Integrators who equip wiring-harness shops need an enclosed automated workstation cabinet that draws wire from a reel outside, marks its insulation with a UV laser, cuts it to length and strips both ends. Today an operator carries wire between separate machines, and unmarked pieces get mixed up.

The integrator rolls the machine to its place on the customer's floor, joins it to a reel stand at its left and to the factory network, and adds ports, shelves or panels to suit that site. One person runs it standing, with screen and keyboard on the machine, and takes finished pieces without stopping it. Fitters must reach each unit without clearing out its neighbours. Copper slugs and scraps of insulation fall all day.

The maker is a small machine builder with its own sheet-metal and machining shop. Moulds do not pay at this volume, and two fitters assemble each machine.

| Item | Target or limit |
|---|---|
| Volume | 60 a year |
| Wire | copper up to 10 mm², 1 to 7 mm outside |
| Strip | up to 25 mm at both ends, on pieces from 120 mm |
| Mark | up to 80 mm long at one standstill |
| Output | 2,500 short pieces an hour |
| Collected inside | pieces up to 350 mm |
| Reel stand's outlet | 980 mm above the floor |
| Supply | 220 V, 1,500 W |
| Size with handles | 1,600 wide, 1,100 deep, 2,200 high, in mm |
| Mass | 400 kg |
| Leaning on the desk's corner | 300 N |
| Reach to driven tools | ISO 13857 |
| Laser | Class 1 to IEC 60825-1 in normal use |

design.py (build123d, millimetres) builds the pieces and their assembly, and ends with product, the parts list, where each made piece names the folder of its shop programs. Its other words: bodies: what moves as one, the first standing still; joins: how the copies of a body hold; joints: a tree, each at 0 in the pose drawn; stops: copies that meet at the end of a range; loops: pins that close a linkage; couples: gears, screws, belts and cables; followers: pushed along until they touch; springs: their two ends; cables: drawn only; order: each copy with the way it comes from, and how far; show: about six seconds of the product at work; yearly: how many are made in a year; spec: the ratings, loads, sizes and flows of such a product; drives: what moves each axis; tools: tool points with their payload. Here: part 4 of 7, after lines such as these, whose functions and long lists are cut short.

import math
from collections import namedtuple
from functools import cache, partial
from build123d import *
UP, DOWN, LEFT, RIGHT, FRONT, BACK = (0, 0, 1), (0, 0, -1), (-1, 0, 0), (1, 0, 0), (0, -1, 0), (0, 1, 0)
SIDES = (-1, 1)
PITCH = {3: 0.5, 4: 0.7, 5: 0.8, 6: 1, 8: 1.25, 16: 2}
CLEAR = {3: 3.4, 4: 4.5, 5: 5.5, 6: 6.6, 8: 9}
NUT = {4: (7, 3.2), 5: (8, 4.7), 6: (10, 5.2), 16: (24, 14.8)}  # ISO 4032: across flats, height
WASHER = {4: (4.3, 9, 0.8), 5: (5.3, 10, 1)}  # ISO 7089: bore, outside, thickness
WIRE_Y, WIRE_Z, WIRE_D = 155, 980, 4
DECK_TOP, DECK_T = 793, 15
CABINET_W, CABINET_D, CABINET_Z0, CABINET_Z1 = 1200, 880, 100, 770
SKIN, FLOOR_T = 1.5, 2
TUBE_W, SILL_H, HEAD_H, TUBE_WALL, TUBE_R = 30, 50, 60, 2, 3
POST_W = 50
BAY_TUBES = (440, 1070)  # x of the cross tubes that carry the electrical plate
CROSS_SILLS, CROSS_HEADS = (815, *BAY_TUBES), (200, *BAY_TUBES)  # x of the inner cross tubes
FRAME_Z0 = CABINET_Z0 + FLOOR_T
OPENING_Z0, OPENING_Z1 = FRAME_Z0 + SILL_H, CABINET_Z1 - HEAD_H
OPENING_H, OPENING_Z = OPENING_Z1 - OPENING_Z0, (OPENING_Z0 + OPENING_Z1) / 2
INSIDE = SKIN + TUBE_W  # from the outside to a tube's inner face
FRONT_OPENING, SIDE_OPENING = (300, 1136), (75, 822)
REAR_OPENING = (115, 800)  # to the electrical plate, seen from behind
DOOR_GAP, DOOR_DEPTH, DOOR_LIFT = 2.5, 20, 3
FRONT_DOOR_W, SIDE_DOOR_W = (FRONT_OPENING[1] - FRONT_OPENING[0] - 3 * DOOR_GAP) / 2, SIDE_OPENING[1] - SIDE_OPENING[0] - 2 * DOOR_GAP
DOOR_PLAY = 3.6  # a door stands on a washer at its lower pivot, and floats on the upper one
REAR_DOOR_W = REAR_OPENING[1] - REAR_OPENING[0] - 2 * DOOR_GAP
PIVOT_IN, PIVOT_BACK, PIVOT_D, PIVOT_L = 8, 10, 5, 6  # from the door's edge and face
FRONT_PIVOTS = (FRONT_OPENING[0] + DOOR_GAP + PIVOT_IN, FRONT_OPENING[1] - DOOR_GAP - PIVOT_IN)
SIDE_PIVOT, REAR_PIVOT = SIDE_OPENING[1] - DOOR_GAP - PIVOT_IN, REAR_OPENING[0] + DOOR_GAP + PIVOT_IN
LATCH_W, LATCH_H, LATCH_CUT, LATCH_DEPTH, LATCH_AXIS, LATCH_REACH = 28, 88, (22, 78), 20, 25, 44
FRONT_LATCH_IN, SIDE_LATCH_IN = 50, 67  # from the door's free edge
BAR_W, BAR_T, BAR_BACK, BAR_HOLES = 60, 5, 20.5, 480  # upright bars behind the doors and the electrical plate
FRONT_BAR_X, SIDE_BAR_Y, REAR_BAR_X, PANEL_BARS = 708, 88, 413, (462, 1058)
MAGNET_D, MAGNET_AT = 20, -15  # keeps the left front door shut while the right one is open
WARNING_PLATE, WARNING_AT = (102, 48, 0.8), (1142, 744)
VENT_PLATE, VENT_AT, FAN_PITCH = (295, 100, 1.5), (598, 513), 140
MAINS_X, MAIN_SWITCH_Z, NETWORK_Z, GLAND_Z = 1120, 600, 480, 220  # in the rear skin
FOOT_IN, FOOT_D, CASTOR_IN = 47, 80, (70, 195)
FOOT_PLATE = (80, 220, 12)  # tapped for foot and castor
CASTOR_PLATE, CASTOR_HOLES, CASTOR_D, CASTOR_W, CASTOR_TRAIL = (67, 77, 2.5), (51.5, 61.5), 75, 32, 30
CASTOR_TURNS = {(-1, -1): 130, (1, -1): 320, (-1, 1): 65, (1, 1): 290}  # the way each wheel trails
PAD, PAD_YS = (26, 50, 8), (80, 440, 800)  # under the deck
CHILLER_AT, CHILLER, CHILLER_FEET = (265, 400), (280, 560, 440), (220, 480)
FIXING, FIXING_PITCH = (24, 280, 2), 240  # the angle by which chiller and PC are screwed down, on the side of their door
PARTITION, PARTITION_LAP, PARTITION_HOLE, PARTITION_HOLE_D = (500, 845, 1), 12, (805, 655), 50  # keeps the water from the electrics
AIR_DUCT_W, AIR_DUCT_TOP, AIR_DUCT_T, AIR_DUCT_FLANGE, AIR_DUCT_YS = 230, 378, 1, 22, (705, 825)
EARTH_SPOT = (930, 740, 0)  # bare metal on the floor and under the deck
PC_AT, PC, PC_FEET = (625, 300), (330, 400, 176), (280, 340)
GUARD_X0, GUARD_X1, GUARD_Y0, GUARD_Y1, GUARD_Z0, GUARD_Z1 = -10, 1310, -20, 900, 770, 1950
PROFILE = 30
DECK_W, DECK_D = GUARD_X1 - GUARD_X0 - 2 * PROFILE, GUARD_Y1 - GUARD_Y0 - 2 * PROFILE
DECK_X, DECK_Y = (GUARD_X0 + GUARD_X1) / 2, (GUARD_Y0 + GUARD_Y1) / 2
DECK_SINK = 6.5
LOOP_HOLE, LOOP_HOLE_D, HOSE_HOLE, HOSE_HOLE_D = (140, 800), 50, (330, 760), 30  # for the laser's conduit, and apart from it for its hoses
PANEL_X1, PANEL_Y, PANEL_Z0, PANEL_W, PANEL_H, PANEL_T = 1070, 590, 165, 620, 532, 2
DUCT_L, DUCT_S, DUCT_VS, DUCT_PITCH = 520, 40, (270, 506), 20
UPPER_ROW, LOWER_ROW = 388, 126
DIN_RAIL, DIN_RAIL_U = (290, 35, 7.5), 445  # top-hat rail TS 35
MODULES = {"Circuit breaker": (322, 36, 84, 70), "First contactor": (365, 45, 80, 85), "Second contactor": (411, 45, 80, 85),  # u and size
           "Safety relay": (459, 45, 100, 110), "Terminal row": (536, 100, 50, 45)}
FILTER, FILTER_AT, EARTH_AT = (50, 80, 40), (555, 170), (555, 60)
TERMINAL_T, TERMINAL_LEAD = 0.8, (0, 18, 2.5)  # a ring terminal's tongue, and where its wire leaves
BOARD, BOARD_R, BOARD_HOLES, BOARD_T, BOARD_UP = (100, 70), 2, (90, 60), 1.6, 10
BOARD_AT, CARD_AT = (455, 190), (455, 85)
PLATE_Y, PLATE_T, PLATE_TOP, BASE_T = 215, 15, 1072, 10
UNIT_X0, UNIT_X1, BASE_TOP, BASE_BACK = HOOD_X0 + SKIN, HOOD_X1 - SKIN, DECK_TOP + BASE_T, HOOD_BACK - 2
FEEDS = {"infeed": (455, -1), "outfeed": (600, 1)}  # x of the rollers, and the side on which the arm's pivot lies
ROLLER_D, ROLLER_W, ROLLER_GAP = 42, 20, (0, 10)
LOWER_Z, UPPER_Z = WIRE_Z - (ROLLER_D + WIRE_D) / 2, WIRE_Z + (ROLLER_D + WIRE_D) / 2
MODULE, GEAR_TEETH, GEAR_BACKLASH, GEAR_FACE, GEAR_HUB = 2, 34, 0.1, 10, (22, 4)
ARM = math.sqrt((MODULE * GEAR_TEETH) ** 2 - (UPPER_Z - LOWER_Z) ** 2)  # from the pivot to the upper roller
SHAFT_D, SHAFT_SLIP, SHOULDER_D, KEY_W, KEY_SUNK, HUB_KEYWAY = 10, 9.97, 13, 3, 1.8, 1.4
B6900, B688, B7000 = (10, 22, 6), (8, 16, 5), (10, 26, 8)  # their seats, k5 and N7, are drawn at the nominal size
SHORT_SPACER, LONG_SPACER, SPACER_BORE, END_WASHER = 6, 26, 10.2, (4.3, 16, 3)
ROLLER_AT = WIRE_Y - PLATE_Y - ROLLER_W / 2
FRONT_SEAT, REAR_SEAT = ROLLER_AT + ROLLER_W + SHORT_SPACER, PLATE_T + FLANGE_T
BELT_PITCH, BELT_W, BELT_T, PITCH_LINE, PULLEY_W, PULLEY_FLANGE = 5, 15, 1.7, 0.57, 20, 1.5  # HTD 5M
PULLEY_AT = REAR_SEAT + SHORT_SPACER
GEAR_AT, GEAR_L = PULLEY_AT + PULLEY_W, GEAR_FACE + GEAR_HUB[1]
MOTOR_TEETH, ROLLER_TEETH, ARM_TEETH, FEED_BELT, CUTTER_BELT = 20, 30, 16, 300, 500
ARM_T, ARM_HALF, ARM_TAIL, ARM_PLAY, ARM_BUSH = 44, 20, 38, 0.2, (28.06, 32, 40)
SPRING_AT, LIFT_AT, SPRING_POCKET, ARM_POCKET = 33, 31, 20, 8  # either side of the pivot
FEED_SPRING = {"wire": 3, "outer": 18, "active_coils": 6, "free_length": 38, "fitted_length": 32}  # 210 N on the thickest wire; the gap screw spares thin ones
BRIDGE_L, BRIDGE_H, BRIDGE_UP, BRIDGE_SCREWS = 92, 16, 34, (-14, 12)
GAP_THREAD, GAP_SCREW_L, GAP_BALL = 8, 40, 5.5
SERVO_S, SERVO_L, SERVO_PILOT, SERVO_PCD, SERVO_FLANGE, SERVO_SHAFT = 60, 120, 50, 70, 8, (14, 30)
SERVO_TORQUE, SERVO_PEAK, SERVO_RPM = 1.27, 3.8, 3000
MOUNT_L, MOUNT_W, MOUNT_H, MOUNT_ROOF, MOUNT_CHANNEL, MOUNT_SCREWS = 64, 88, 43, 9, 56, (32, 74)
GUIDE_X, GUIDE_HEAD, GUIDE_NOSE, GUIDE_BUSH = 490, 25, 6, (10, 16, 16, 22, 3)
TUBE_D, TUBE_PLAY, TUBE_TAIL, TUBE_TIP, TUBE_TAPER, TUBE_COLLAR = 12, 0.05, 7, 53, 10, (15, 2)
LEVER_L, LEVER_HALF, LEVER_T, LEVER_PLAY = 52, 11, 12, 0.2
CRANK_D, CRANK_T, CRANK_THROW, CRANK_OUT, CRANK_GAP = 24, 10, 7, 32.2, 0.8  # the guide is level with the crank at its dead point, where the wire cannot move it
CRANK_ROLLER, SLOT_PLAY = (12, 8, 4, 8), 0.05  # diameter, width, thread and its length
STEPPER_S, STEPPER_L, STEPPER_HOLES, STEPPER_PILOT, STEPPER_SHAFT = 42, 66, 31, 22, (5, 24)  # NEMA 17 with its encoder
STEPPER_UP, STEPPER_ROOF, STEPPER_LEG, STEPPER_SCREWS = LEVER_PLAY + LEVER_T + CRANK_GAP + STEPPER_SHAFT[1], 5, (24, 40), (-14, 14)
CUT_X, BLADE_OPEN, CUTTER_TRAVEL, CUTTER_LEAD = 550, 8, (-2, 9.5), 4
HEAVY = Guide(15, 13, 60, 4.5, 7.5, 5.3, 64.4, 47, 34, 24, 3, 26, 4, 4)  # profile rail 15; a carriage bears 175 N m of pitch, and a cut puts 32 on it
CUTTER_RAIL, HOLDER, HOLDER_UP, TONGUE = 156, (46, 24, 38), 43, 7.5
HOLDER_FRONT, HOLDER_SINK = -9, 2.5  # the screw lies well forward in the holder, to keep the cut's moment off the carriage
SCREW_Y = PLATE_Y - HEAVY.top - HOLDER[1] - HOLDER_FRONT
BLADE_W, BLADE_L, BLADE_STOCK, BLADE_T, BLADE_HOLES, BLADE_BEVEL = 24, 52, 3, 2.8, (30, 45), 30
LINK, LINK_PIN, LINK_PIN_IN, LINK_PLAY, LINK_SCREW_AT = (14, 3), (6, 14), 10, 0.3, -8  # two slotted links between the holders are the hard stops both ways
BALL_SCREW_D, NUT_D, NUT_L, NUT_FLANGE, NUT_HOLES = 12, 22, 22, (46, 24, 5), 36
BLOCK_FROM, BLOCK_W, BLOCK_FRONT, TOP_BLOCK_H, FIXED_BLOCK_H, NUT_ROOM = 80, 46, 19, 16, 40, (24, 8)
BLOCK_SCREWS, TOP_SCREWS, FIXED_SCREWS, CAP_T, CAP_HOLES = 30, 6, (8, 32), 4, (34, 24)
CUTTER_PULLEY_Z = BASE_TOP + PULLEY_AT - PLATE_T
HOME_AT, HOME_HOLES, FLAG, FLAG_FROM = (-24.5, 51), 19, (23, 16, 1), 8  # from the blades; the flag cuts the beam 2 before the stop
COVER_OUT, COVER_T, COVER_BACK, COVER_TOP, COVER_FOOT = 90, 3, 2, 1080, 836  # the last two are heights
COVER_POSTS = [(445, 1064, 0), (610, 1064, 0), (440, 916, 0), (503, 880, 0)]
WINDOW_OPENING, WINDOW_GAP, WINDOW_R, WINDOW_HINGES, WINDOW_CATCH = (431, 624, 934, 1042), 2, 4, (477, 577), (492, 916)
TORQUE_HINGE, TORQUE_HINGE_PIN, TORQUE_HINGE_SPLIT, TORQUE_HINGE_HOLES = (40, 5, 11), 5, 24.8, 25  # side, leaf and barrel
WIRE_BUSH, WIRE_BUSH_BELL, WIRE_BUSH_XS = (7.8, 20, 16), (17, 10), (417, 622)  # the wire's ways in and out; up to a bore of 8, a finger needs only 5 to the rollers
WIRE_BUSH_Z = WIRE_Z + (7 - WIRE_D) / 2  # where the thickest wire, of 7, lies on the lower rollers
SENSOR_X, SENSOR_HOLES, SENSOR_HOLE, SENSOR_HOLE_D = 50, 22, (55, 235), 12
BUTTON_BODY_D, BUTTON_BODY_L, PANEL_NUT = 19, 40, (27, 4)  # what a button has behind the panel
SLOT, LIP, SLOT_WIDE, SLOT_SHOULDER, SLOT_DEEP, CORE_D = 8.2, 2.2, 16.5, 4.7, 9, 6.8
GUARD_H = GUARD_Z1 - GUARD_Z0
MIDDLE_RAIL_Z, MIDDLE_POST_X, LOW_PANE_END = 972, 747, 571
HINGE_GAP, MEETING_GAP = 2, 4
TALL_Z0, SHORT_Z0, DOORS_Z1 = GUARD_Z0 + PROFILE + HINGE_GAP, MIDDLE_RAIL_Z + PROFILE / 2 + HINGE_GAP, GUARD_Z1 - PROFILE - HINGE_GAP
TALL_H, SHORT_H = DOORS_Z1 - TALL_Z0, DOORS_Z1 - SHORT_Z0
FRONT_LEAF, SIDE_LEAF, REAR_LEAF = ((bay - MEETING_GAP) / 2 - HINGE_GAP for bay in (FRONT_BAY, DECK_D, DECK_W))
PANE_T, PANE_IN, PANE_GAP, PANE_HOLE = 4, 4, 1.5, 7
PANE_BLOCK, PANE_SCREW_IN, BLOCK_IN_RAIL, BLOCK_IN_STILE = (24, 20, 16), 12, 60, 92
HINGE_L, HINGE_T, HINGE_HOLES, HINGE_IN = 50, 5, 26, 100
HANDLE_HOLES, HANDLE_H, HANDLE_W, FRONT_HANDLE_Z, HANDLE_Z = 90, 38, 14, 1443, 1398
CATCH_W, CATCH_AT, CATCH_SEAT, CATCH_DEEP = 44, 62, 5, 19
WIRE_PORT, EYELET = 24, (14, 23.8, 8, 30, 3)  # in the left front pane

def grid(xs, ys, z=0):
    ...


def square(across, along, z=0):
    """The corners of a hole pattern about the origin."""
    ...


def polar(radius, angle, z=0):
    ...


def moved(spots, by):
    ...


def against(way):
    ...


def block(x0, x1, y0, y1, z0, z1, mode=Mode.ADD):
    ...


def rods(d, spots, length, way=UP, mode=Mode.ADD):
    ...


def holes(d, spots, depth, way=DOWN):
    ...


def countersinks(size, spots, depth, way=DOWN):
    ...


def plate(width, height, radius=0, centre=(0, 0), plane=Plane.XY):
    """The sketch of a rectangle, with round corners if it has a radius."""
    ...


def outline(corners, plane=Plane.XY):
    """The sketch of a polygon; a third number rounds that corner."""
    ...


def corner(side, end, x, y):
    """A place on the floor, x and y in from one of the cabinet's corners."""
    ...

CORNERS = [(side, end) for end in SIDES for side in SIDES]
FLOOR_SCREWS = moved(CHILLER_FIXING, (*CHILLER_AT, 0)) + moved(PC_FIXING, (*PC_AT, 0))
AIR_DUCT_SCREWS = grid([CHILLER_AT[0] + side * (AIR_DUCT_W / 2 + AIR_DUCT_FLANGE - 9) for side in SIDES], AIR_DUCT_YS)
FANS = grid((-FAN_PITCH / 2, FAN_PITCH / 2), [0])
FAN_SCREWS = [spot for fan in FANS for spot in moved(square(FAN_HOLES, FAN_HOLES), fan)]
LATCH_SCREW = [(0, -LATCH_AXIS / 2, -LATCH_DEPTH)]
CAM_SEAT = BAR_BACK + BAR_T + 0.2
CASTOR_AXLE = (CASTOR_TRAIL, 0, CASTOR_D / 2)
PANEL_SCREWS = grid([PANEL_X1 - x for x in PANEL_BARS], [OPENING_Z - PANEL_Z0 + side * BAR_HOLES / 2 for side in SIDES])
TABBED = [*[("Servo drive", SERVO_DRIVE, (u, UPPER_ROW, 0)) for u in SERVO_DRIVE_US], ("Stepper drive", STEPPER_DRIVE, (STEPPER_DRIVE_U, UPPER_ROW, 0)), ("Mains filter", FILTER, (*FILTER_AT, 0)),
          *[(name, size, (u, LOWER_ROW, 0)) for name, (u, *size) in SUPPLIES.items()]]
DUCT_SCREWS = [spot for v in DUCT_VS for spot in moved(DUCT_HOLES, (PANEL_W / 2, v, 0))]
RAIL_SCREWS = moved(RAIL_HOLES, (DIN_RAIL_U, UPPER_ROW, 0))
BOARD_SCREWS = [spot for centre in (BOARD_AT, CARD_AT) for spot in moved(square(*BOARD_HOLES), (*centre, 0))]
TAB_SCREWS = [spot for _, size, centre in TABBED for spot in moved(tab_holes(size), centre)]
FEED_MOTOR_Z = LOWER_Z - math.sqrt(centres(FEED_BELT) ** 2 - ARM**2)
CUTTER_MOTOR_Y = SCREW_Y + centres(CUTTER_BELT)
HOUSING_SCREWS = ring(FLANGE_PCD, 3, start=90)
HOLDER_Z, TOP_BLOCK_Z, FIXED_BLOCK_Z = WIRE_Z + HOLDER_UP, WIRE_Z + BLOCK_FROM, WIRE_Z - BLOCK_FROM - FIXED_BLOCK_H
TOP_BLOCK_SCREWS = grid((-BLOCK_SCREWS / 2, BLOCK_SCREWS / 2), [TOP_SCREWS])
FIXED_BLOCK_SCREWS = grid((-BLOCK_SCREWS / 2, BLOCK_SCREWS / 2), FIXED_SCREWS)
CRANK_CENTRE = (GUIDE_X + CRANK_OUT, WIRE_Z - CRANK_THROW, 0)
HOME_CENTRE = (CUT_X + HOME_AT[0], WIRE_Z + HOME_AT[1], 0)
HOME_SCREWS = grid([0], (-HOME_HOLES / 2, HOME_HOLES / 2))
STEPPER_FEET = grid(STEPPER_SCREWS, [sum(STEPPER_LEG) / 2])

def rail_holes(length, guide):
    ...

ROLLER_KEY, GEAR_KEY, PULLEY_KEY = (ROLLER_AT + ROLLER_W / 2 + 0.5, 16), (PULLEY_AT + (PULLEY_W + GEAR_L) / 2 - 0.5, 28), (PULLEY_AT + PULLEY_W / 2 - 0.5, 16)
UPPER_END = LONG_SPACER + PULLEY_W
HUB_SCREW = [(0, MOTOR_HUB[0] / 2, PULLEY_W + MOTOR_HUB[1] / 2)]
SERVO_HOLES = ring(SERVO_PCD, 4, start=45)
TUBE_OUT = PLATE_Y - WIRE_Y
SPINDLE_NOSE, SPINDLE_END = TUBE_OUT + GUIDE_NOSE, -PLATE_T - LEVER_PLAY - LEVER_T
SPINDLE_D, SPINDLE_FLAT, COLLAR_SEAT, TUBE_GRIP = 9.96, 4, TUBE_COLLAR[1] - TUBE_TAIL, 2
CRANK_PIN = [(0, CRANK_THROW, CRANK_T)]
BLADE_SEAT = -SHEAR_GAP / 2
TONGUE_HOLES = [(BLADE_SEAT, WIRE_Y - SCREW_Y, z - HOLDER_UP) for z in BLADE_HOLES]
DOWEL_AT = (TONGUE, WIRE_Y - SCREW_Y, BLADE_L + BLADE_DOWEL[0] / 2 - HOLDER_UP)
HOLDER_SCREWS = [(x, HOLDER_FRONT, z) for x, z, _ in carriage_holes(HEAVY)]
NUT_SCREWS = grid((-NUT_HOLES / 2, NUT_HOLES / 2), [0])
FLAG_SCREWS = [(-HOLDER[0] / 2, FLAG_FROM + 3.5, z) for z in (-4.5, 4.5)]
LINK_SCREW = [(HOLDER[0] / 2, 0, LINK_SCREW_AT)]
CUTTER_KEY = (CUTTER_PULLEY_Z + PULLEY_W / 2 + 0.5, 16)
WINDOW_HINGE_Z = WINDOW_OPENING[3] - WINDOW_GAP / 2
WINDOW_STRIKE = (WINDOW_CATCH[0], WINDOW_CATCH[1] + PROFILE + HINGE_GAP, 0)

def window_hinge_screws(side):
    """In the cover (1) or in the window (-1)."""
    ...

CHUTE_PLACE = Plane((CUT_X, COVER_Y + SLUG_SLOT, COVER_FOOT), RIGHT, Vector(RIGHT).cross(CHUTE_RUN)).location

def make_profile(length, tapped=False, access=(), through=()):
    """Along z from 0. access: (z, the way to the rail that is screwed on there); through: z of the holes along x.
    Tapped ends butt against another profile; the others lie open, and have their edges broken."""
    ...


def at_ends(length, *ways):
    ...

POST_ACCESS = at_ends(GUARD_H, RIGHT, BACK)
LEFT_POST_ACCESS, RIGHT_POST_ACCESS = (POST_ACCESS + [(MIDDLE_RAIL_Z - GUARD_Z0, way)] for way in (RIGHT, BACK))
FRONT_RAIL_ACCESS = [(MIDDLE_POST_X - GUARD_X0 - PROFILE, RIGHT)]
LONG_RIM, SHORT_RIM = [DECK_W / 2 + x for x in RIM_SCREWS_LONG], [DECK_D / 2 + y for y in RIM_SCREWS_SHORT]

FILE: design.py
MIDDLE_POST_H = GUARD_Z1 - PROFILE - MIDDLE_RAIL_Z - PROFILE / 2


def make_left_guard_post():
    return make_profile(GUARD_H, access=LEFT_POST_ACCESS)


def make_right_guard_post():
    return make_profile(GUARD_H, access=RIGHT_POST_ACCESS)


def make_rear_guard_post():
    return make_profile(GUARD_H, access=POST_ACCESS)


def make_middle_guard_post():
    return make_profile(MIDDLE_POST_H, tapped=True)


def make_front_guard_rail():
    return make_profile(DECK_W, tapped=True, access=FRONT_RAIL_ACCESS)


def make_rear_guard_rail():
    return make_profile(DECK_W, tapped=True)


def make_side_guard_rail():
    return make_profile(DECK_D, tapped=True)


def make_long_deck_rail():
    return make_profile(DECK_W, tapped=True, through=LONG_RIM)


def make_short_deck_rail():
    return make_profile(DECK_D, tapped=True, through=SHORT_RIM)


def make_door_stile(height):
    return make_profile(height, access=at_ends(height, RIGHT))


def make_door_rail(leaf):
    return make_profile(leaf - 2 * PROFILE, tapped=True)


def pane_blocks(width, height, stiles=True):
    """For a light of that size about the origin: the places of its blocks on the frame, by the way in which they stand out."""
    across, up = width / 2 - BLOCK_IN_RAIL, height / 2 - BLOCK_IN_STILE
    blocks = {(0, -end, 0): grid((-across, across), [end * height / 2]) for end in SIDES}
    if stiles:
        blocks |= {(-side, 0, 0): grid([side * width / 2], (-up, 0, up)) for side in SIDES}
    return blocks


def pane_screws(width, height, stiles=True):
    return [spot for way, spots in pane_blocks(width, height, stiles).items() for spot in moved(spots, [PANE_SCREW_IN * v for v in way])]


def make_pane(width, height, stiles=True, port=None):
    with BuildPart() as pane:
        extrude(plate(width - 2 * PANE_GAP, height - 2 * PANE_GAP, 2), amount=-PANE_T)
        holes(PANE_HOLE, pane_screws(width, height, stiles), PANE_T)
        if port:
            holes(WIRE_PORT, [port], PANE_T)
    return pane.part


def make_door_pane(leaf, height):
    return make_pane(leaf - 2 * PROFILE, height - 2 * PROFILE)


ENTRY_PORT = (DECK_Y - (MEETING_GAP + SIDE_LEAF) / 2 - WIRE_Y, WIRE_Z - TALL_Z0 - TALL_H / 2, 0)


def make_entry_pane():
    return make_pane(SIDE_LEAF - 2 * PROFILE, TALL_H - 2 * PROFILE, port=ENTRY_PORT)


LOW_LIGHT = (LOW_PANE_END - GUARD_X0 - PROFILE, MIDDLE_RAIL_Z - PROFILE / 2 - GUARD_Z0 - PROFILE)


def make_low_pane():
    return make_pane(*LOW_LIGHT, stiles=False)


def slot_tee(top):
    """What fits slot 8, across y; the profile's face is z = 0."""
    half = [(3.9, top), (3.9, -LIP), (7.7, -LIP), (7.7, -SLOT_SHOULDER), (6.2, -6.2)]
    return outline(half + [(-y, z) for y, z in half[::-1]], Plane.YZ)

SLOT_NUT_HOLES = {1: [(0, 0, -0.6)], 2: grid((-HINGE_HOLES / 2, HINGE_HOLES / 2), [0], -0.6)}


def make_slot_nut(count):
    with BuildPart() as nut:
        extrude(slot_tee(-0.6), amount=7 + (count - 1) * HINGE_HOLES / 2, both=True)
        holes(5, SLOT_NUT_HOLES[count], 6)
    return nut.part


BLOCK_FACE = PROFILE / 2 - PANE_IN - PANE_T
BLOCK_THREAD = [(0, BLOCK_FACE, PANE_SCREW_IN)]


def make_pane_block():
    """Its foot grips the slot, which runs along x; the pane lies on its +y face."""
    length, height, depth = PANE_BLOCK
    with BuildPart() as piece:
        block(-length / 2, length / 2, BLOCK_FACE - depth, BLOCK_FACE, 0, height)
        extrude(slot_tee(0), amount=3.9, both=True)
        holes(5, BLOCK_THREAD, 11, FRONT)
    return piece.part


HINGE_AXIS = (0, 0, HINGE_T + 0.05)
HINGE_SLOT = (HINGE_GAP + PROFILE) / 2


def hinge_screws(side):
    return grid([side * HINGE_SLOT], (-HINGE_HOLES / 2, HINGE_HOLES / 2), HINGE_T)


def make_hinge_leaf(side):
    """side 1: the frame's leaf, with the end knuckles and the pin; -1: the door's, with the middle knuckle."""
    third = HINGE_L / 6
    knuckles = [(-HINGE_L / 2, -third - 0.1), (third + 0.1, HINGE_L / 2)] if side > 0 else [(-third, third)]
    with BuildPart() as leaf:
        extrude(plate(PROFILE - HINGE_T - 0.4, HINGE_L, 2, (side * (PROFILE + HINGE_T + 0.4) / 2, 0)), amount=HINGE_T)
        for y0, y1 in knuckles:
            rods(2 * HINGE_T, moved([HINGE_AXIS], (0, y0, 0)), y1 - y0, BACK)
            block(*sorted((side * 1.5, side * 9)), y0, y1, 0, HINGE_T)
        if side > 0:
            rods(4, moved([HINGE_AXIS], (0, -HINGE_L / 2, 0)), HINGE_L, BACK)
        else:
            holes(4.1, moved([HINGE_AXIS], (0, -HINGE_L / 2, 0)), HINGE_L, BACK)
        countersinks(5, hinge_screws(side), HINGE_T)
    return leaf.part


HANDLE_SCREWS = grid([0], (-HANDLE_HOLES / 2, HANDLE_HOLES / 2), 5)


def make_pull_handle():
    out, inside = HANDLE_HOLES / 2 + 8, HANDLE_HOLES / 2 - 8
    with BuildPart() as handle:
        extrude(outline([(-out, 0), (-out, HANDLE_H, 18), (out, HANDLE_H, 18), (out, 0), (inside, 0), (inside, HANDLE_H - 11, 7), (-inside, HANDLE_H - 11, 7), (-inside, 0)], Plane.YZ), amount=HANDLE_W / 2, both=True)
        holes(CLEAR[5], HANDLE_SCREWS, 5)
        holes(9.5, HANDLE_SCREWS, HANDLE_H, UP)
    return handle.part


CATCH_DROP = PROFILE + HINGE_GAP  # from the top rail's slot to the door rail's


def make_door_catch():
    """Seats on the top rail's inner face, z = 0, and hangs behind the door."""
    low = -CATCH_DROP - 11
    with BuildPart() as catch:
        extrude(outline([(11, 0), (11, CATCH_SEAT), (-10, CATCH_SEAT), (-10, CATCH_DEEP), (low, CATCH_DEEP), (low, CATCH_SEAT), (-15, CATCH_SEAT), (-15, 0)], Plane.YZ), amount=CATCH_W / 2, both=True)
        holes(CLEAR[5], [(0, 0, CATCH_SEAT)], CATCH_SEAT)
    return catch.part


def make_catch_strike():
    with BuildPart() as strike:
        extrude(plate(CATCH_W - 4, 20, 2), amount=CATCH_SEAT)
        countersinks(5, [(0, 0, CATCH_SEAT)], CATCH_SEAT)
    return strike.part


# ---------------------------------------------------------------- where each copy stands, and how it gets there

PLACES, BODIES, ORDER, MOTORS = {}, {"frame": []}, [], {}
JOINS, JOINTS, STOPS, LOOPS, COUPLES, FOLLOWERS, SPRINGS, DRIVES, TOOLS, CABLES = ([] for _ in range(10))


def at(origin=(0, 0, 0), z=UP, x=None):
    return Plane(origin, x_dir=x, z_dir=z).location


def each(spots, z=UP, x=None):
    return [at(spot, z, x) for spot in spots]


def join(kind, copies, to):
    JOINS.extend([copy, to, kind] for copy in ([copies] if isinstance(copies, str) else copies))


class Bench:
    """A stage of the assembly, with coordinates of its own. It sets copies in their places and notes the way each comes in."""

    def __init__(self, where=Location(), body="frame", steps=None):
        self.where, self.body, self.steps = where, body, [] if steps is None else steps

    def on(self, where=Location(), body=None):
        """The same stage, in other coordinates or on another body."""
        return Bench(self.where * where, body or self.body, self.steps)

    def aside(self, where=Location(), body=None):
        """A group that is built apart, and fitted with bring()."""
        return Bench(self.where * where, body or self.body)

    def point(self, spot):
        return [round(v, 4) for v in (self.where * Pos(spot)).position]

    def way(self, way):
        return [round(v, 6) for v in (self.where * Pos(way)).position - self.where.position]

    def set(self, piece, place=Location(), body=None):
        PLACES.setdefault(piece, []).append(self.where * place)
        name = f"{piece}-{len(PLACES[piece])}"
        BODIES.setdefault(body or self.body, []).append(name)
        return name

    def step(self, copies, way=None, travel=0, path=None, **more):
        if way:
            more |= {"from": self.way(way), "travel": travel}
        if path:
            more |= {"path": [self.way(move) for move in path]}
        self.steps.append({"put": copies, **more})

    def fit(self, piece, places=Location(), way=None, travel=0, body=None, **more):
        """One copy, or a list of copies that come in the same way."""
        several = isinstance(places, list)
        names = [self.set(piece, place, body) for place in (places if several else [places])]
        self.step(names, way, travel, **more)
        return names if several else names[0]

    def screws(self, kind, size, length, spots, way=UP):
        """Screws whose heads bear at the spots and face that way."""
        return self.fit(f"{kind} screw M{size}x{length}", each(spots, way), way, length + 2)

    def bring(self, name, group, way=None, travel=0, **more):
        self.steps.append({"group": name, "steps": group.steps})
        self.step(["@" + name], way, travel, **more)

    def joint(self, kind, name, moves, spot, axis, **more):
        JOINTS.append({"name": name, "type": kind, "on": self.body, "moves": moves, "at": self.point(spot), "axis": self.way(axis), **more})

    def bearing(self, name, place, turns, way, travel=30):
        """A ball bearing whose outer ring stays with this body, and whose inner ring is part of the body that turns."""
        rings = [self.set(f"Bearing {name} outer ring", place), self.set(f"Bearing {name} inner ring", place, turns)]
        self.step(rings, way, travel)
        return rings


def copies(piece, shape):
    return [place * shape for place in PLACES[piece]]


def made(folder, material, finish, **more):
    return {"folder": folder, "material": material, "finish": finish, **more}


def bought(name, material, finish, grams, **more):
    return {"bought": name, "material": material, "finish": finish, "grams": grams, **more}


floor = Bench(steps=ORDER)


FRONT_WALL, REAR_WALL = at((0, SKIN, 0), FRONT, RIGHT), at((CABINET_W, CABINET_D - SKIN, 0), BACK, LEFT)
LEFT_WALL, RIGHT_WALL = at((SKIN, CABINET_D, 0), LEFT, FRONT), at((CABINET_W - SKIN, 0, 0), RIGHT, BACK)
PARTITION_X = BAY_TUBES[0] - TUBE_W / 2


def weld_cabinet():
    """MIG welds between the tubes; the floor and the skins are stitched to them. Coated as one."""
    near, far_x, far_y = SKIN + TUBE_W / 2, CABINET_W - SKIN - TUBE_W / 2, CABINET_D - SKIN - TUBE_W / 2
    sheet = floor.fit("Floor", Pos(0, 0, CABINET_Z0))
    posts = floor.fit("Cabinet post", [at((*corner(*c, SKIN + POST_W / 2, near), FRAME_Z0), RIGHT, UP) for c in CORNERS], UP, 50)
    join("weld", posts, sheet)
    tubes = {}
    for kind, z, inner in (("sill", FRAME_Z0 + SILL_H / 2, CROSS_SILLS), ("head", CABINET_Z1 - HEAD_H / 2, CROSS_HEADS)):
        front = floor.fit(f"Front {kind}", Pos(SKIN + POST_W, near, z), FRONT, 60)
        rear = floor.fit(f"Rear {kind}", at((CABINET_W - SKIN - POST_W, far_y, z), UP, LEFT), BACK, 60)
        left = floor.fit(f"Left {kind}", at((near, CABINET_D - INSIDE, z), UP, FRONT), LEFT, 60)
        right = floor.fit(f"Cross {kind}", at((far_x, INSIDE, z), UP, BACK), RIGHT, 60)
        cross = floor.fit(f"Cross {kind}", each(grid(inner, [INSIDE], z), UP, BACK), UP, 80)
        for tube, ends in ((front, posts[:2]), (rear, posts[2:]), (left, posts[::2]), (right, posts[1::2]), *[(c, (front, rear)) for c in cross]):
            join("weld", ends, tube)
        tubes[kind] = {"front": front, "rear": rear, "left": left, "right": right, "cross": cross}
    sills, heads = tubes["sill"], tubes["head"]
    join("weld", [sills["front"], sills["rear"], sills["left"], sills["right"], *sills["cross"]], sheet)
    for wall, spots in (("front", grid(FRONT_PIVOTS, [PIVOT_BACK])), ("left", [(PIVOT_BACK, SIDE_PIVOT, 0)]), ("rear", [(CABINET_W - REAR_PIVOT, CABINET_D - PIVOT_BACK, 0)])):
        for tube, z, way in ((sills[wall], OPENING_Z0, DOWN), (heads[wall], OPENING_Z1, UP)):
            join("weld", floor.fit("Weld bush", each(moved(spots, (0, 0, z)), way), against(way), 15), tube)
    for side, end in CORNERS:
        place = at((*corner(side, end, INSIDE, INSIDE), FRAME_Z0 + FOOT_PLATE[2] / 2), (0, 0, side * end), (-side, 0, 0))
        join("weld", [sills["left" if side < 0 else "right"], sheet], floor.fit("Foot plate", place, UP, 60))
    for x, tube in zip(CROSS_HEADS, heads["cross"]):
        join("weld", floor.fit("Deck pad", each(grid([x], PAD_YS, CABINET_Z1)), UP, 20), tube)
    bars = [("front", at((FRONT_BAR_X, BAR_BACK + BAR_T, OPENING_Z), FRONT, RIGHT), FRONT), ("left", at((BAR_BACK + BAR_T, SIDE_BAR_Y, OPENING_Z), LEFT, FRONT), LEFT),
            ("rear", at((REAR_BAR_X, CABINET_D - BAR_BACK - BAR_T, OPENING_Z), BACK, LEFT), BACK)]
    for wall, place, way in bars:
        join("weld", [sills[wall], heads[wall]], floor.fit("Upright bar", place, way, 60))
    bay = list(zip(sills["cross"][1:], heads["cross"][1:]))
    for x, ends in zip(PANEL_BARS, bay):
        join("weld", ends, floor.fit("Upright bar", at((x, PANEL_Y - PANEL_T, OPENING_Z), FRONT, RIGHT), FRONT, 60))
    join("weld", bay[0], floor.fit("Partition", at((PARTITION_X, 0, 0), RIGHT, BACK), LEFT, 30))
    for piece, spots in (("Large weld nut", FLOOR_SCREWS), ("Weld nut", AIR_DUCT_SCREWS + [EARTH_SPOT])):
        join("weld", floor.fit(piece, each(moved(spots, (0, 0, CABINET_Z0)), DOWN), DOWN, 10), sheet)
    for wall, place, way in (("left", LEFT_WALL, LEFT), ("right", RIGHT_WALL, RIGHT), ("front", FRONT_WALL, FRONT), ("rear", REAR_WALL, BACK)):
        join("weld", [sills[wall], heads[wall]], floor.fit(f"{wall.title()} skin", place, way, 30))


def fit_feet():
    for name, c in zip(("front left", "front right", "rear left", "rear right"), CORNERS):
        castor, fork, wheel = floor.on(Pos(*corner(*c, *CASTOR_IN))), f"{name} castor fork", f"{name} castor wheel"
        trailing = castor.on(Rot(0, 0, CASTOR_TURNS[c]), fork)
        castor.step([castor.set("Castor plate"), trailing.set("Castor fork"), trailing.set("Castor wheel", at(CASTOR_AXLE, BACK), wheel)], DOWN, 30)
        for x, y, z in square(*CASTOR_HOLES, CABINET_Z0 - CASTOR_PLATE[2]):
            castor.fit("Button screw M8x16", at((x, y, z), DOWN), path=[(0, 0, -17), (2 * x, 2 * y, 0), (0, 0, -z)])
        castor.joint("hinge", f"{name} castor swivel", fork, (0, 0, 90), UP)
        trailing.joint("hinge", wheel, wheel, CASTOR_AXLE, BACK)
    # The feet are screwed up in their plates to let the castors roll; they stand here as set and locked from below, with no joint
    feet = [corner(*c, FOOT_IN, FOOT_IN) for c in CORNERS]
    for k, foot in enumerate(feet, 1):
        group = floor.aside(Pos(*foot))
        group.fit("Levelling foot")
        group.fit("Foot lock nut", Pos(0, 0, CABINET_Z0 - NUT[16][1]), UP, 60)
        floor.bring(f"foot {k}", group, DOWN, 60)


def hang_cabinet_door(piece, wall, middle, width, hand, latch_in=None, behind=None):
    """hand: 1 if it is hung at the right as seen from outside, -1 at the left; behind: the door that traps its lip. The small parts come in through the open top."""
    body, latch = piece.lower(), piece.lower() + " latch"
    jamb = floor.on(wall * Pos(middle, OPENING_Z, SKIN))
    door = jamb.aside(Pos(0, (DOOR_LIFT - DOOR_PLAY) / 2, 0), body)
    door.fit(piece, Rot(0, 0, 90 - 90 * hand))
    if latch_in:
        lock = door.on(Pos(hand * (latch_in - width / 2), 0, 0))
        lock.step([lock.set("Latch housing"), lock.set("Latch handle", body=latch)], UP, 40)
        lock.fit("Latch stirrup", Pos(0, LATCH_SCREW[0][1], 0), DOWN, 30)
        lock.screws("Button", 4, 10, moved(LATCH_SCREW, (0, 0, -2)), DOWN)
    jamb.bring(body, door, UP, 80)
    pivot = (hand * (width / 2 - PIVOT_IN), 0, -PIVOT_BACK)
    for end in SIDES:
        seat = at(moved([pivot], (0, end * OPENING_H / 2, 0))[0], (0, -end, 0))
        if end < 0:
            jamb.fit("Door washer", seat, UP, 40)
        jamb.fit("Door pivot", seat, path=[(0, -end * 14, 0), (-hand * 100, 0, -70), (0, CABINET_Z1, 0)])
    if latch_in:
        cam, from_above = Bench(lock.where * Pos(0, LATCH_AXIS, -CAM_SEAT - 2), latch, ORDER), [(0, 0, -10), (hand * 60, 0, -30), (0, CABINET_Z1, 0)]
        cam.fit("Latch cam", Rot(0, 0, 90 - 90 * hand), path=from_above)
        cam.fit("Button screw M4x10", at(z=DOWN), path=from_above)
        lock.joint("hinge", latch, latch, (0, LATCH_AXIS, 0), (0, 0, hand), range=[0, 90])
    first = [latch] if latch_in else [f"{behind} latch", behind]
    jamb.joint("hinge", body, body, pivot, (0, hand, 0), range=[0, 90], after=dict.fromkeys(first, 90))


def close_cabinet():
    join("glue", floor.on(FRONT_WALL).fit("Warning plate", Pos(*WARNING_AT, SKIN), UP, 20), "Front skin-1")
    magnet = (FRONT_BAR_X + MAGNET_AT, BAR_BACK, OPENING_Z)
    floor.fit("Door magnet", at(magnet, FRONT), FRONT, 40)
    floor.fit("Button screw M4x12", at(moved([magnet], (0, BAR_T, 0))[0], BACK), path=[(0, 40, 0), (0, 0, CABINET_Z1)])
    hang_cabinet_door("Left front door", FRONT_WALL, FRONT_OPENING[0] + DOOR_GAP + FRONT_DOOR_W / 2, FRONT_DOOR_W, -1, behind="right front door")
    hang_cabinet_door("Right front door", FRONT_WALL, FRONT_OPENING[1] - DOOR_GAP - FRONT_DOOR_W / 2, FRONT_DOOR_W, 1, FRONT_LATCH_IN)
    hang_cabinet_door("Side door", LEFT_WALL, CABINET_D - sum(SIDE_OPENING) / 2, SIDE_DOOR_W, -1, SIDE_LATCH_IN)
    hang_cabinet_door("Rear door", REAR_WALL, sum(REAR_OPENING) / 2, REAR_DOOR_W, -1, SIDE_LATCH_IN)
    top = floor.aside(Pos(0, 0, DECK_TOP - DECK_T))
    deck = top.fit("Deck", Pos(0, 0, DECK_T))
    under = top.on(at(EARTH_SPOT, DOWN, LEFT))
    under.fit("Earth terminal", Location(), UP, 20)
    under.screws("Button", 4, 10, [(0, 0, TERMINAL_T)])
    for piece, spot in (("Loop grommet", LOOP_HOLE), ("Hose grommet", HOSE_HOLE), ("Sensor grommet", SENSOR_HOLE)):
        join("snap", top.fit(piece, Pos(*spot), UP, 25), deck)
    floor.bring("deck", top, UP, 50)
    floor.screws("Cap", 6, 16, grid(CROSS_HEADS, PAD_YS, DECK_TOP - DECK_SINK))


PANEL = at((PANEL_X1, PANEL_Y, PANEL_Z0), BACK, LEFT)
FAN_WALL = RIGHT_WALL * Pos(*VENT_AT)


def rear_device(z):
    return REAR_WALL * Pos(CABINET_W - MAINS_X, z, SKIN)


def fit_earth_stud(sheet, length):
    """sheet: its upper face at the thread, which is masked from the coat."""
    sheet.fit("Earth terminal", Location(), UP, 20)
    sheet.screws("Button", 4, length, [(0, 0, TERMINAL_T)])


def fit_electrics():
    fit_earth_stud(floor.on(Pos(EARTH_SPOT) * Pos(0, 0, FRAME_Z0)), 8)
    join("snap", floor.fit("Partition grommet", at((PARTITION_X, *PARTITION_HOLE), LEFT), LEFT, 10), "Partition-1")
    duct = floor.aside()
    left = duct.fit("Left air duct")
    join("weld", duct.fit("Right air duct", Location(), RIGHT, 20), left)
    floor.bring("air duct", duct, path=[(0, 0, SILL_H + 10), (0, -80, 0), (-500, 0, 0)])
    floor.screws("Button", 4, 8, moved(AIR_DUCT_SCREWS, (0, 0, FRAME_Z0 + AIR_DUCT_T)))
    floor.fit("Chiller", Pos(*CHILLER_AT, FRAME_Z0), path=[(0, 0, SILL_H + 10), (-500, 0, 0)])
    floor.fit("Industrial PC", Pos(*PC_AT, FRAME_Z0), UP, CABINET_Z1)
    floor.screws("Button", 6, 12, moved(FLOOR_SCREWS, (0, 0, FRAME_Z0 + FIXING[2])))
    wall = floor.on(FAN_WALL)
    wall.fit("Vent plate", Pos(0, 0, SKIN), UP, 20)
    for k, fan in enumerate(FANS, 1):
        wall.step([wall.set("Fan frame", Pos(fan)), wall.set("Fan rotor", Pos(fan), f"fan {k}")], path=[(0, 0, -200), (0, CABINET_Z1, 0)])
        wall.joint("hinge", f"fan {k}", f"fan {k}", fan, UP)
    wall.screws("Button", 4, 12, moved(FAN_SCREWS, (0, 0, SKIN + VENT_PLATE[2])))
    for z, head, back in ((GLAND_Z, "Cable gland", "Gland nut"), (NETWORK_Z, "Network socket", "Panel nut"), (MAIN_SWITCH_Z, "Main switch knob", "Main switch body")):
        device = floor.on(rear_device(z))
        device.fit(head, Location(), UP, BUTTON_BODY_L + 5)
        device.fit(back, Location(), path=[(0, 0, -100), (200, 0, 0), (0, CABINET_Z1, 0)])

    panel = floor.aside(PANEL)
    panel.fit("Electrical plate")
    panel.fit("Wiring duct", [Pos(PANEL_W / 2, v, 0) for v in DUCT_VS], UP, 50)
    for piece, _, centre in TABBED:
        panel.fit(piece, Pos(centre), UP, 50)
    rail = panel.fit("Top-hat rail", Pos(DIN_RAIL_U, UPPER_ROW, 0), UP, 50)
    panel.screws("Button", 4, 6, moved(DUCT_SCREWS + TAB_SCREWS, (0, 0, 2)) + moved(RAIL_SCREWS, (0, 0, 1)))
    for name, (u, *_) in MODULES.items():
        join("clamp", panel.fit(name, Pos(u, UPPER_ROW, 0), RIGHT, PANEL_W), rail)
    panel.fit("Earth terminal", Pos(*EARTH_AT), UP, 20)
    panel.screws("Button", 4, 6, [(*EARTH_AT, TERMINAL_T)])
    panel.fit("Board post", each(BOARD_SCREWS), UP, 20)
    panel.fit("Controller board", Pos(*BOARD_AT, BOARD_UP), UP, 30)
    panel.fit("Marking card", Pos(*CARD_AT, BOARD_UP), UP, 30)
    panel.screws("Cap", 3, 6, moved(BOARD_SCREWS, (0, 0, BOARD_UP + BOARD_T)))
    floor.bring("electrical plate", panel, BACK, CABINET_D - PANEL_Y + 20)
    floor.on(PANEL).screws("Button", 6, 12, PANEL_SCREWS)


PLATE_FRONT = at((0, PLATE_Y, 0), FRONT, RIGHT)


def on_axis(bench, x, z, angle, body, back=0):
    """A feed shaft's coordinates: z runs back from the plate's front, and the keys face that angle as seen from the front."""
    across, up, _ = polar(1, angle)
    return bench.on(at((x, PLATE_Y + back, z), BACK, (across, 0, up)), body)


def fit_key(shaft, key):
    middle, length = key
    shaft.fit(f"Key 3x3x{length}", at((SHAFT_D / 2 - KEY_SUNK, 0, middle), RIGHT, UP), RIGHT, 4)


def clamp_stack(shaft, z, way):
    """The screw goes in with thread locker."""
    shaft.fit("End washer", at((0, 0, z), way), way, 10)
    shaft.screws("Cap", 4, 12, [(0, 0, z + way[2] * END_WASHER[2])], way)


def fit_bearings(bench, holder, shaft, piece, front, rear):
    """The shaft, and a bearing pressed on from each end."""
    copy = bench.on(body=shaft).fit(piece, Location(), UP, 150)
    for z, way in ((front, DOWN), (rear - B6900[2], UP)):
        outer, inner = bench.bearing("6900", Pos(0, 0, z), shaft, way, 60)
        join("press", outer, holder)
        join("press", inner, copy)


def fit_cartridge(unit, x, z, angle, piece, body):
    group = unit.aside()
    housing = group.fit("Bearing housing", at((x, PLATE_Y, z), BACK, LEFT))
    fit_bearings(on_axis(group, x, z, angle, "frame"), housing, body, piece, FRONT_SEAT, REAR_SEAT)
    unit.bring(f"{body} cartridge", group, BACK, 100)
    unit.on(at((x, PLATE_Y, z), BACK, LEFT)).screws("Cap", 4, 16, moved(HOUSING_SCREWS, (0, 0, REAR_SEAT)))
    unit.joint("hinge", body, body, (x, PLATE_Y, z), BACK)
    return housing, on_axis(unit, x, z, angle, body)


def fit_servo(unit, place, name, screw_length):
    """place: the mount's foot, with x toward the driven pulley. Gives the case, the rotor and the pulley."""
    group = unit.aside(place)
    motor, body = group.on(at((0, 0, MOUNT_H), DOWN, RIGHT)), f"{name} motor"
    case, rotor = motor.set("Servo case"), motor.set("Servo rotor", body=body)
    motor.step([case, rotor])
    MOTORS[name] = motor
    hub = group.on(Pos(0, 0, PULLEY_AT - PLATE_T), body)
    pulley = hub.fit("Motor pulley", Location(), DOWN, 40)
    hub.screws("Set", 4, 6, [(0, SERVO_SHAFT[0] / 2 + 5.99, HUB_SCREW[0][2])], BACK)
    group.fit("Motor mount", Location(), DOWN, 60)
    group.screws("Cap", 5, 16, moved(SERVO_HOLES, (0, 0, MOUNT_H + SERVO_FLANGE)))
    unit.bring(body, group, tuple(group.way(UP)), 60)
    mount = unit.on(place)
    mount.fit("Washer M5", each(square(*MOUNT_SCREWS, MOUNT_H)), UP, 10)
    mount.screws("Cap", 5, screw_length, square(*MOUNT_SCREWS, MOUNT_H + WASHER[5][2]))
    mount.joint("hinge", body, body, (0, 0, MOUNT_H), UP)
    return case, rotor, pulley


def fit_belt(unit, piece, place, follows, drive, pulleys, body="frame"):
    COUPLES.append({"follows": follows, "drive": drive, "between": pulleys, "belt": unit.fit(piece, place, body=body, in_place="wound")})


def build_feed(unit, name):
    """The motor's belt turns the lower roller; a pair of gears and a belt along the arm turn the upper one at any gap."""
    x, side = FEEDS[name]
    pivot_x, belt_y = x + side * ARM, PLATE_Y + PULLEY_AT + PULLEY_W / 2
    idler, upper, arm, thumb = f"{name} idler", f"{name} upper roller", f"{name} arm", f"{name} gap screw"
    mesh = math.degrees(math.atan2(UPPER_Z - LOWER_Z, side * ARM))
    _, lower_shaft = fit_cartridge(unit, x, LOWER_Z, mesh, "Lower shaft", name)
    barrel, pivot_shaft = fit_cartridge(unit, pivot_x, UPPER_Z, mesh + 180 / GEAR_TEETH, "Pivot shaft", idler)
    clamp_stack(pivot_shaft, FRONT_SEAT, DOWN)

    arm_place = at((pivot_x, PLATE_Y - ARM_PLAY - ARM_T / 2, UPPER_Z), (0, side, 0), (-side, 0, 0))
    group = unit.aside(body=arm)
    arm_copy = group.fit("Roller arm", arm_place)
    join("press", group.fit("Arm bush", arm_place * Pos(0, 0, -ARM_BUSH[2] / 2), FRONT, 50), arm_copy)
    fit_bearings(on_axis(group, x, UPPER_Z, 90, arm, -ARM_PLAY), arm_copy, upper, "Upper shaft", -ARM_T, 0)
    unit.bring(arm, group, FRONT, 110)
    join("snap", unit.fit("Circlip", at((pivot_x, PLATE_Y - ARM_PLAY - ARM_T - 0.05, UPPER_Z), FRONT), FRONT, 10), barrel)
    upper_shaft = on_axis(unit, x, UPPER_Z, 90, upper, -ARM_PLAY)

    above = unit.on(arm_place)
    seat, top = ARM_HALF - ARM_POCKET, BRIDGE_UP + BRIDGE_H
    spring = above.fit("Roller spring", at((SPRING_AT, seat, 0), BACK), BACK, 20)
    bridge = unit.fit("Spring bridge", Pos(0, ARM_PLAY, 0) * arm_place, UP, 30)
    unit.screws("Cap", 5, 55, grid([pivot_x - side * u for u in BRIDGE_SCREWS], [PLATE_Y - ARM_T], UPPER_Z + BRIDGE_UP + BRIDGE_H / 2), FRONT)
    tip = (pivot_x + side * LIFT_AT, PLATE_Y - ARM_T / 2, UPPER_Z + ARM_HALF)
    screw = unit.fit("Gap screw", Pos(tip), UP, GAP_SCREW_L, thumb)
    SPRINGS.append({"copy": spring, "from": [arm, above.point((SPRING_AT, seat, 0))], "to": ["frame", above.point((SPRING_AT, seat + FEED_SPRING["fitted_length"], 0))]})

    pulleys = []
    for shaft, spacer, start, key, pulley in ((lower_shaft, "Short", REAR_SEAT, GEAR_KEY, "Large"), (pivot_shaft, "Short", REAR_SEAT, GEAR_KEY, "Small"), (upper_shaft, "Long", 0, PULLEY_KEY, "Small")):
        shaft.fit(f"{spacer} spacer", Pos(0, 0, start), UP, 60)
        fit_key(shaft, key)
        pulleys.append(shaft.fit(f"{pulley} pulley", Pos(0, 0, PULLEY_AT), UP, 50))
    clamp_stack(upper_shaft, UPPER_END, UP)
    toward = (-side * ARM, 0, LOWER_Z - FEED_MOTOR_Z)
    case, rotor, motor_pulley = fit_servo(unit, at((pivot_x, PLATE_Y + PLATE_T, FEED_MOTOR_Z), BACK, toward), name, 55)
    fit_belt(unit, "Feed belt", at((pivot_x, belt_y, FEED_MOTOR_Z), BACK, toward), f"{name} motor", name, [motor_pulley, pulleys[0]])
    fit_belt(unit, "Arm belt", at((pivot_x, belt_y, UPPER_Z), BACK, (-side, 0, 0)), upper, idler, [pulleys[2], pulleys[1]], arm)
    gears = []
    for shaft in (lower_shaft, pivot_shaft):
        gears.append(shaft.fit("Feed gear", Pos(0, 0, GEAR_AT), UP, 20))
        clamp_stack(shaft, GEAR_AT + GEAR_L, UP)
    for shaft in (lower_shaft, upper_shaft):
        shaft.fit("Short spacer", Pos(0, 0, ROLLER_AT + ROLLER_W), DOWN, 40)
        fit_key(shaft, ROLLER_KEY)
        shaft.fit("Feed roller", Pos(0, 0, ROLLER_AT), DOWN, 40)
        clamp_stack(shaft, ROLLER_AT, DOWN)

    swing = [math.degrees(math.asin((gap - WIRE_D) / ARM)) for gap in ROLLER_GAP]
    widest, ball = math.radians(swing[1]), ARM_HALF + GAP_BALL / 2
    turns = [round(360 / PITCH[GAP_THREAD] * rise, 1) for rise in (ball / math.cos(widest) - ball - LIFT_AT * math.tan(widest), top - ARM_HALF + 1)]
    unit.joint("hinge", f"{name} gap", arm, (pivot_x, PLATE_Y, UPPER_Z), (0, side, 0), range=[round(angle, 2) for angle in swing])
    unit.on(body=arm).joint("hinge", upper, upper, (x, PLATE_Y, UPPER_Z), BACK)
    unit.joint("screw", thumb, thumb, tip, UP, pitch=PITCH[GAP_THREAD], range=turns, holds_by=[screw, bridge], comes_out=True)
    FOLLOWERS.append({"joint": f"{name} gap", "between": [arm_copy, screw], "toward": -1})
    COUPLES.append({"follows": idler, "drive": name, "ratio": -1, "between": gears[::-1]})
    ratio = ROLLER_TEETH / MOTOR_TEETH
    DRIVES.append({"joint": name, "by": [case, rotor], "rated": round(SERVO_TORQUE * ratio, 1), "peak": round(SERVO_PEAK * ratio, 1), "speed": 5500})  # 2 m/s


def build_cutter(unit):
    """One screw closes both blades evenly on the wire's axis. A piece too short to reach the outfeed is only part-stripped, and drops into the bin."""
    face, axis, screw_body = unit.on(PLATE_FRONT), unit.on(Pos(CUT_X, SCREW_Y, 0)), "cutter screw"
    rail = face.on(at((CUT_X, WIRE_Z, 0), UP, BACK))
    rail.fit("Cutter rail", Location(), UP, 20)
    rail.screws("Cap", 4, 20, grid(rail_holes(CUTTER_RAIL, HEAVY), [0], HEAVY.rail_h - HEAVY.sink))
    face.fit("Home switch", Pos(HOME_CENTRE), UP, 20)
    face.screws("Cap", 3, 12, moved(HOME_SCREWS, moved([HOME_CENTRE], (0, 0, 3))[0]))
    fixed = axis.on(Pos(0, 0, FIXED_BLOCK_Z))
    holders = [(axis.on(Pos(0, 0, WIRE_Z + side * HOLDER_UP) * Rot(0, 90 - 90 * side, 0), body), side) for side, body in ((-1, "lower blade"), (1, "upper blade"))]
    blades, pins = [], []
    for holder, side in holders:
        rail.fit("Cutter carriage", Pos(side * HOLDER_UP, 0, 0), (side, 0, 0), 80, holder.body)
        body = holder.fit("Blade holder", Location(), FRONT, 40)
        holder.screws("Cap", 4, 25, moved(HOLDER_SCREWS, (0, HOLDER_SINK, 0)), FRONT)
        join("press", holder.fit("Blade dowel", at(DOWEL_AT, LEFT), RIGHT, 15), body)
        pins += [holder.fit("Link pin", at((hand * (HOLDER[0] / 2 - LINK_PIN_IN), 0, 0), (hand, 0, 0)), (hand, 0, 0), 15) for hand in SIDES]
        join("press", pins[-2:], body)
        blades.append(holder.fit("Blade", at((BLADE_SEAT, WIRE_Y - SCREW_Y, -HOLDER_UP), LEFT, FRONT), FRONT, 40))
        holder.screws("Hexagon", 4, 10, moved(TONGUE_HOLES, (-BLADE_T, 0, 0)), LEFT)  # for a spanner from the front
    links, shim = [], WASHER[4][2]
    for holder, _ in holders:  # each link stands on a washer, and so runs clear of the other holder and its nut
        holder.fit("Shim washer", each(LINK_SCREW, RIGHT), RIGHT, 10)
        links.append(holder.fit("Stop link", at((HOLDER[0] / 2 + shim, 0, 0), RIGHT, BACK), RIGHT, 10))
        holder.screws("Button", 4, 10, moved(LINK_SCREW, (shim + LINK[1], 0, 0)), RIGHT)
    upper = holders[1][0]
    upper.fit("Home flag", at((-HOLDER[0] / 2, 0, 0), LEFT, BACK), UP, 60)
    upper.screws("Cap", 3, 6, moved(FLAG_SCREWS, (-FLAG[2], 0, 0)), LEFT)
    screw = axis.fit("Ball screw", Location(), UP, 300, screw_body)
    nuts = []
    for holder, side in holders:
        nuts.append(holder.fit("Ball nut", Pos(0, 0, HOLDER[2] / 2), UP, 130))
        holder.screws("Cap", 4, 12, moved(NUT_SCREWS, (0, 0, HOLDER[2] / 2 + NUT_FLANGE[2])))
    top = axis.fit("Top block", Pos(0, 0, TOP_BLOCK_Z), UP, 20)
    face.screws("Cap", 4, 25, moved(TOP_BLOCK_SCREWS, (CUT_X, TOP_BLOCK_Z, -PLATE_T)), DOWN)
    outer, inner = axis.bearing("688", Pos(0, 0, TOP_BLOCK_Z + TOP_BLOCK_H - B688[2]), screw_body, UP)
    join("press", outer, top)
    join("press", inner, screw)
    fixed.fit("Fixed block", Location(), DOWN, 100)
    face.screws("Cap", 5, 25, moved(FIXED_BLOCK_SCREWS, (CUT_X, FIXED_BLOCK_Z, -PLATE_T)), DOWN)
    for z in (B7000[2], 0):
        join("press", fixed.bearing("7000", Pos(0, 0, z), screw_body, DOWN, 80)[1], screw)
    fixed.fit("Bearing cap", Location(), DOWN, 60)
    fixed.screws("Cap", 4, 12, square(*CAP_HOLES, -CAP_T), DOWN)
    shaft = axis.on(body=screw_body)
    shaft.fit("Long spacer", Pos(0, 0, FIXED_BLOCK_Z - LONG_SPACER), DOWN, 60)
    fit_key(shaft, CUTTER_KEY)
    pulley = shaft.fit("Large pulley", Pos(0, 0, CUTTER_PULLEY_Z), DOWN, 30)
    clamp_stack(shaft, CUTTER_PULLEY_Z, DOWN)

    axis.joint("slide", "cutter", "upper blade", (0, 0, HOLDER_Z), DOWN, range=list(CUTTER_TRAVEL))
    axis.joint("hinge", screw_body, screw_body, (0, 0, WIRE_Z), UP)
    axis.joint("slide", "lower blade", "lower blade", (0, 0, WIRE_Z - HOLDER_UP), UP, range=list(CUTTER_TRAVEL))
    COUPLES.append({"follows": screw_body, "drive": "cutter", "ratio": 360 / CUTTER_LEAD, "between": [screw, nuts[1]], "unit": True})
    COUPLES.append({"follows": "lower blade", "drive": screw_body, "ratio": CUTTER_LEAD / 360, "between": [nuts[0], screw], "unit": True})
    STOPS.extend({"joint": "cutter", "at": end, "between": [links[1], pins[0]]} for end in CUTTER_TRAVEL)
    TOOLS.append({"on": blades[1], "at": [CUT_X, WIRE_Y, WIRE_Z + BLADE_OPEN], "payload_kg": 0.1})  # a metre of the thickest wire
    return pulley

def drive_cutter(unit, pulley):
    case, rotor, motor_pulley = fit_servo(unit, at((CUT_X, CUTTER_MOTOR_Y, BASE_TOP), UP, FRONT), "cutter", 50)
    fit_belt(unit, "Cutter belt", at((CUT_X, CUTTER_MOTOR_Y, CUTTER_PULLEY_Z + PULLEY_W / 2), UP, FRONT), "cutter motor", "cutter screw", [motor_pulley, pulley])
    ratio = ROLLER_TEETH / MOTOR_TEETH
    newtons = ratio * 2 * math.pi * 0.9 / (2 * CUTTER_LEAD / 1000)  # on each blade, for one N m of the motor
    DRIVES.append({"joint": "cutter", "by": [case, rotor], "rated": round(SERVO_TORQUE * newtons, -1), "peak": round(SERVO_PEAK * newtons, -2), "speed": round(SERVO_RPM / 60 / ratio * CUTTER_LEAD)})


def build_guide(unit):
    """A crank in a slotted lever swings the tube's tip out of the wire's line and back, with 1.5 N m or more; the stiffest wire asks 0.5."""
    face = unit.on(PLATE_FRONT)
    pivot = face.on(Pos(GUIDE_X, WIRE_Z, 0))
    join("press", pivot.fit("Guide bush", Location(), UP, 30), "Mechanism plate-1")
    head = pivot.on(body="guide")
    head.fit("Guide spindle", Location(), UP, 100)
    head.fit("Guide tube", at((0, 0, TUBE_OUT), RIGHT), UP, 30)
    head.screws("Set", 4, 6, [(TUBE_GRIP, (TUBE_D - TUBE_PLAY) / 2 + 6, TUBE_OUT)], BACK)
    swing = head.on(Pos(0, 0, SPINDLE_END))
    swing.fit("Guide lever", Location(), DOWN, 30)
    swing.screws("Set", 4, 6, [(-SPINDLE_FLAT - 6, 0, LEVER_T / 2)], LEFT)

    back = face.on(Pos(CRANK_CENTRE) * Pos(0, 0, -PLATE_T))
    group = back.aside()
    case, rotor = group.set("Stepper case", Pos(0, 0, -STEPPER_UP)), group.set("Stepper rotor", Pos(0, 0, -STEPPER_UP), "guide crank")
    group.step([case, rotor])
    group.fit("Stepper bracket", Location(), UP, 50)
    group.screws("Cap", 3, 8, square(STEPPER_HOLES, STEPPER_HOLES, STEPPER_ROOF - STEPPER_UP))
    turning = group.on(Pos(0, 0, STEPPER_SHAFT[1] - STEPPER_UP - CRANK_T), "guide crank")
    turning.fit("Guide crank", Location(), UP, 30)
    turning.screws("Set", 4, 6, [(0, -2 - 6, CRANK_T / 2)], FRONT)
    turning.fit("Crank roller", Pos(CRANK_PIN[0]), UP, 20)
    back.bring("guide motor", group, DOWN, 60)
    back.screws("Cap", 5, 50, moved(STEPPER_FEET, (0, 0, -STEPPER_UP)), DOWN)

    unit.joint("hinge", "guide swing", "guide", (GUIDE_X, PLATE_Y, WIRE_Z), BACK)
    back.joint("hinge", "guide crank", "guide crank", (0, 0, 0), UP)
    LOOPS.append({"between": ["guide", "guide crank"], "type": "slot", "at": turning.point(moved(CRANK_PIN, (0, 0, CRANK_ROLLER[1] / 2 + 1))[0]), "axis": list(BACK), "along": list(RIGHT)})
    DRIVES.append({"joint": "guide crank", "by": [case, rotor], "rated": 0.4, "peak": 0.55, "speed": 2400})


def fit_roller_cover(unit):
    """Welded as one, and put on from the front. Its window rises for threading and for changing tube and blades, and stops the drives."""
    unit.on(PLATE_FRONT).fit("Cover post", each(COVER_POSTS), UP, 20)
    shell = unit.aside()
    inside = PLATE_FRONT * Pos(0, 0, COVER_OUT)
    front, window = shell.on(inside), shell.on(inside, "roller window")
    sheet = front.fit("Cover face")
    sides = [shell.fit(f"{name} cover side", Location(), way, 30) for name, way in (("Left", LEFT), ("Right", RIGHT))]
    join("weld", sides, sheet)
    join("weld", sides, shell.fit("Slug chute", CHUTE_PLACE, BACK, 90))
    for x, wall in zip(WIRE_BUSH_XS, sides):
        join("weld", shell.fit("Wire bush", at((x, WIRE_Y, WIRE_BUSH_Z), RIGHT), LEFT, 20), wall)
    catch = front.fit("Door catch", at((*WINDOW_CATCH, 0), DOWN, RIGHT), DOWN, 30)
    front.screws("Cap", 5, 16, [(*WINDOW_CATCH, -CATCH_SEAT)], DOWN)
    front.fit("Nut M5", Pos(*WINDOW_CATCH, COVER_T), UP, 15)
    pane = window.aside()
    pane.fit("Roller window")
    strike = pane.fit("Catch strike", at(WINDOW_STRIKE, DOWN, RIGHT), DOWN, 20)
    pane.screws("Countersunk", 5, 16, moved([WINDOW_STRIKE], (0, 0, -CATCH_SEAT)), DOWN)
    pane.fit("Window knob", Pos(WINDOW_STRIKE) * Pos(0, 0, COVER_T), UP, 20)
    front.bring("roller window", pane, UP, 30)
    for x in WINDOW_HINGES:
        place = Pos(x, WINDOW_HINGE_Z, COVER_T)
        leaves = [front.set("Window hinge fixed leaf", place), window.set("Window hinge moving leaf", place)]
        front.step(leaves, UP, 20)
    front.screws("Countersunk", 4, 8, moved(window_hinge_screws(1), (0, 0, COVER_T + TORQUE_HINGE[1])))
    window.screws("Countersunk", 4, 12, moved(window_hinge_screws(-1), (0, 0, COVER_T + TORQUE_HINGE[1])))
    window.fit("Nut M4", each(window_hinge_screws(-1), DOWN), DOWN, 10)
    unit.bring("roller cover", shell, FRONT, COVER_OUT + 10)
    unit.on(inside).screws("Button", 5, 12, moved(COVER_POSTS, (0, 0, COVER_T)))
    front.joint("hinge", "roller window", "roller window", (CUT_X, WINDOW_HINGE_Z, COVER_T + TORQUE_HINGE[2] / 2), LEFT, range=[0, 180], holds_by=leaves)
    STOPS.append({"joint": "roller window", "at": 0, "between": [strike, catch]})
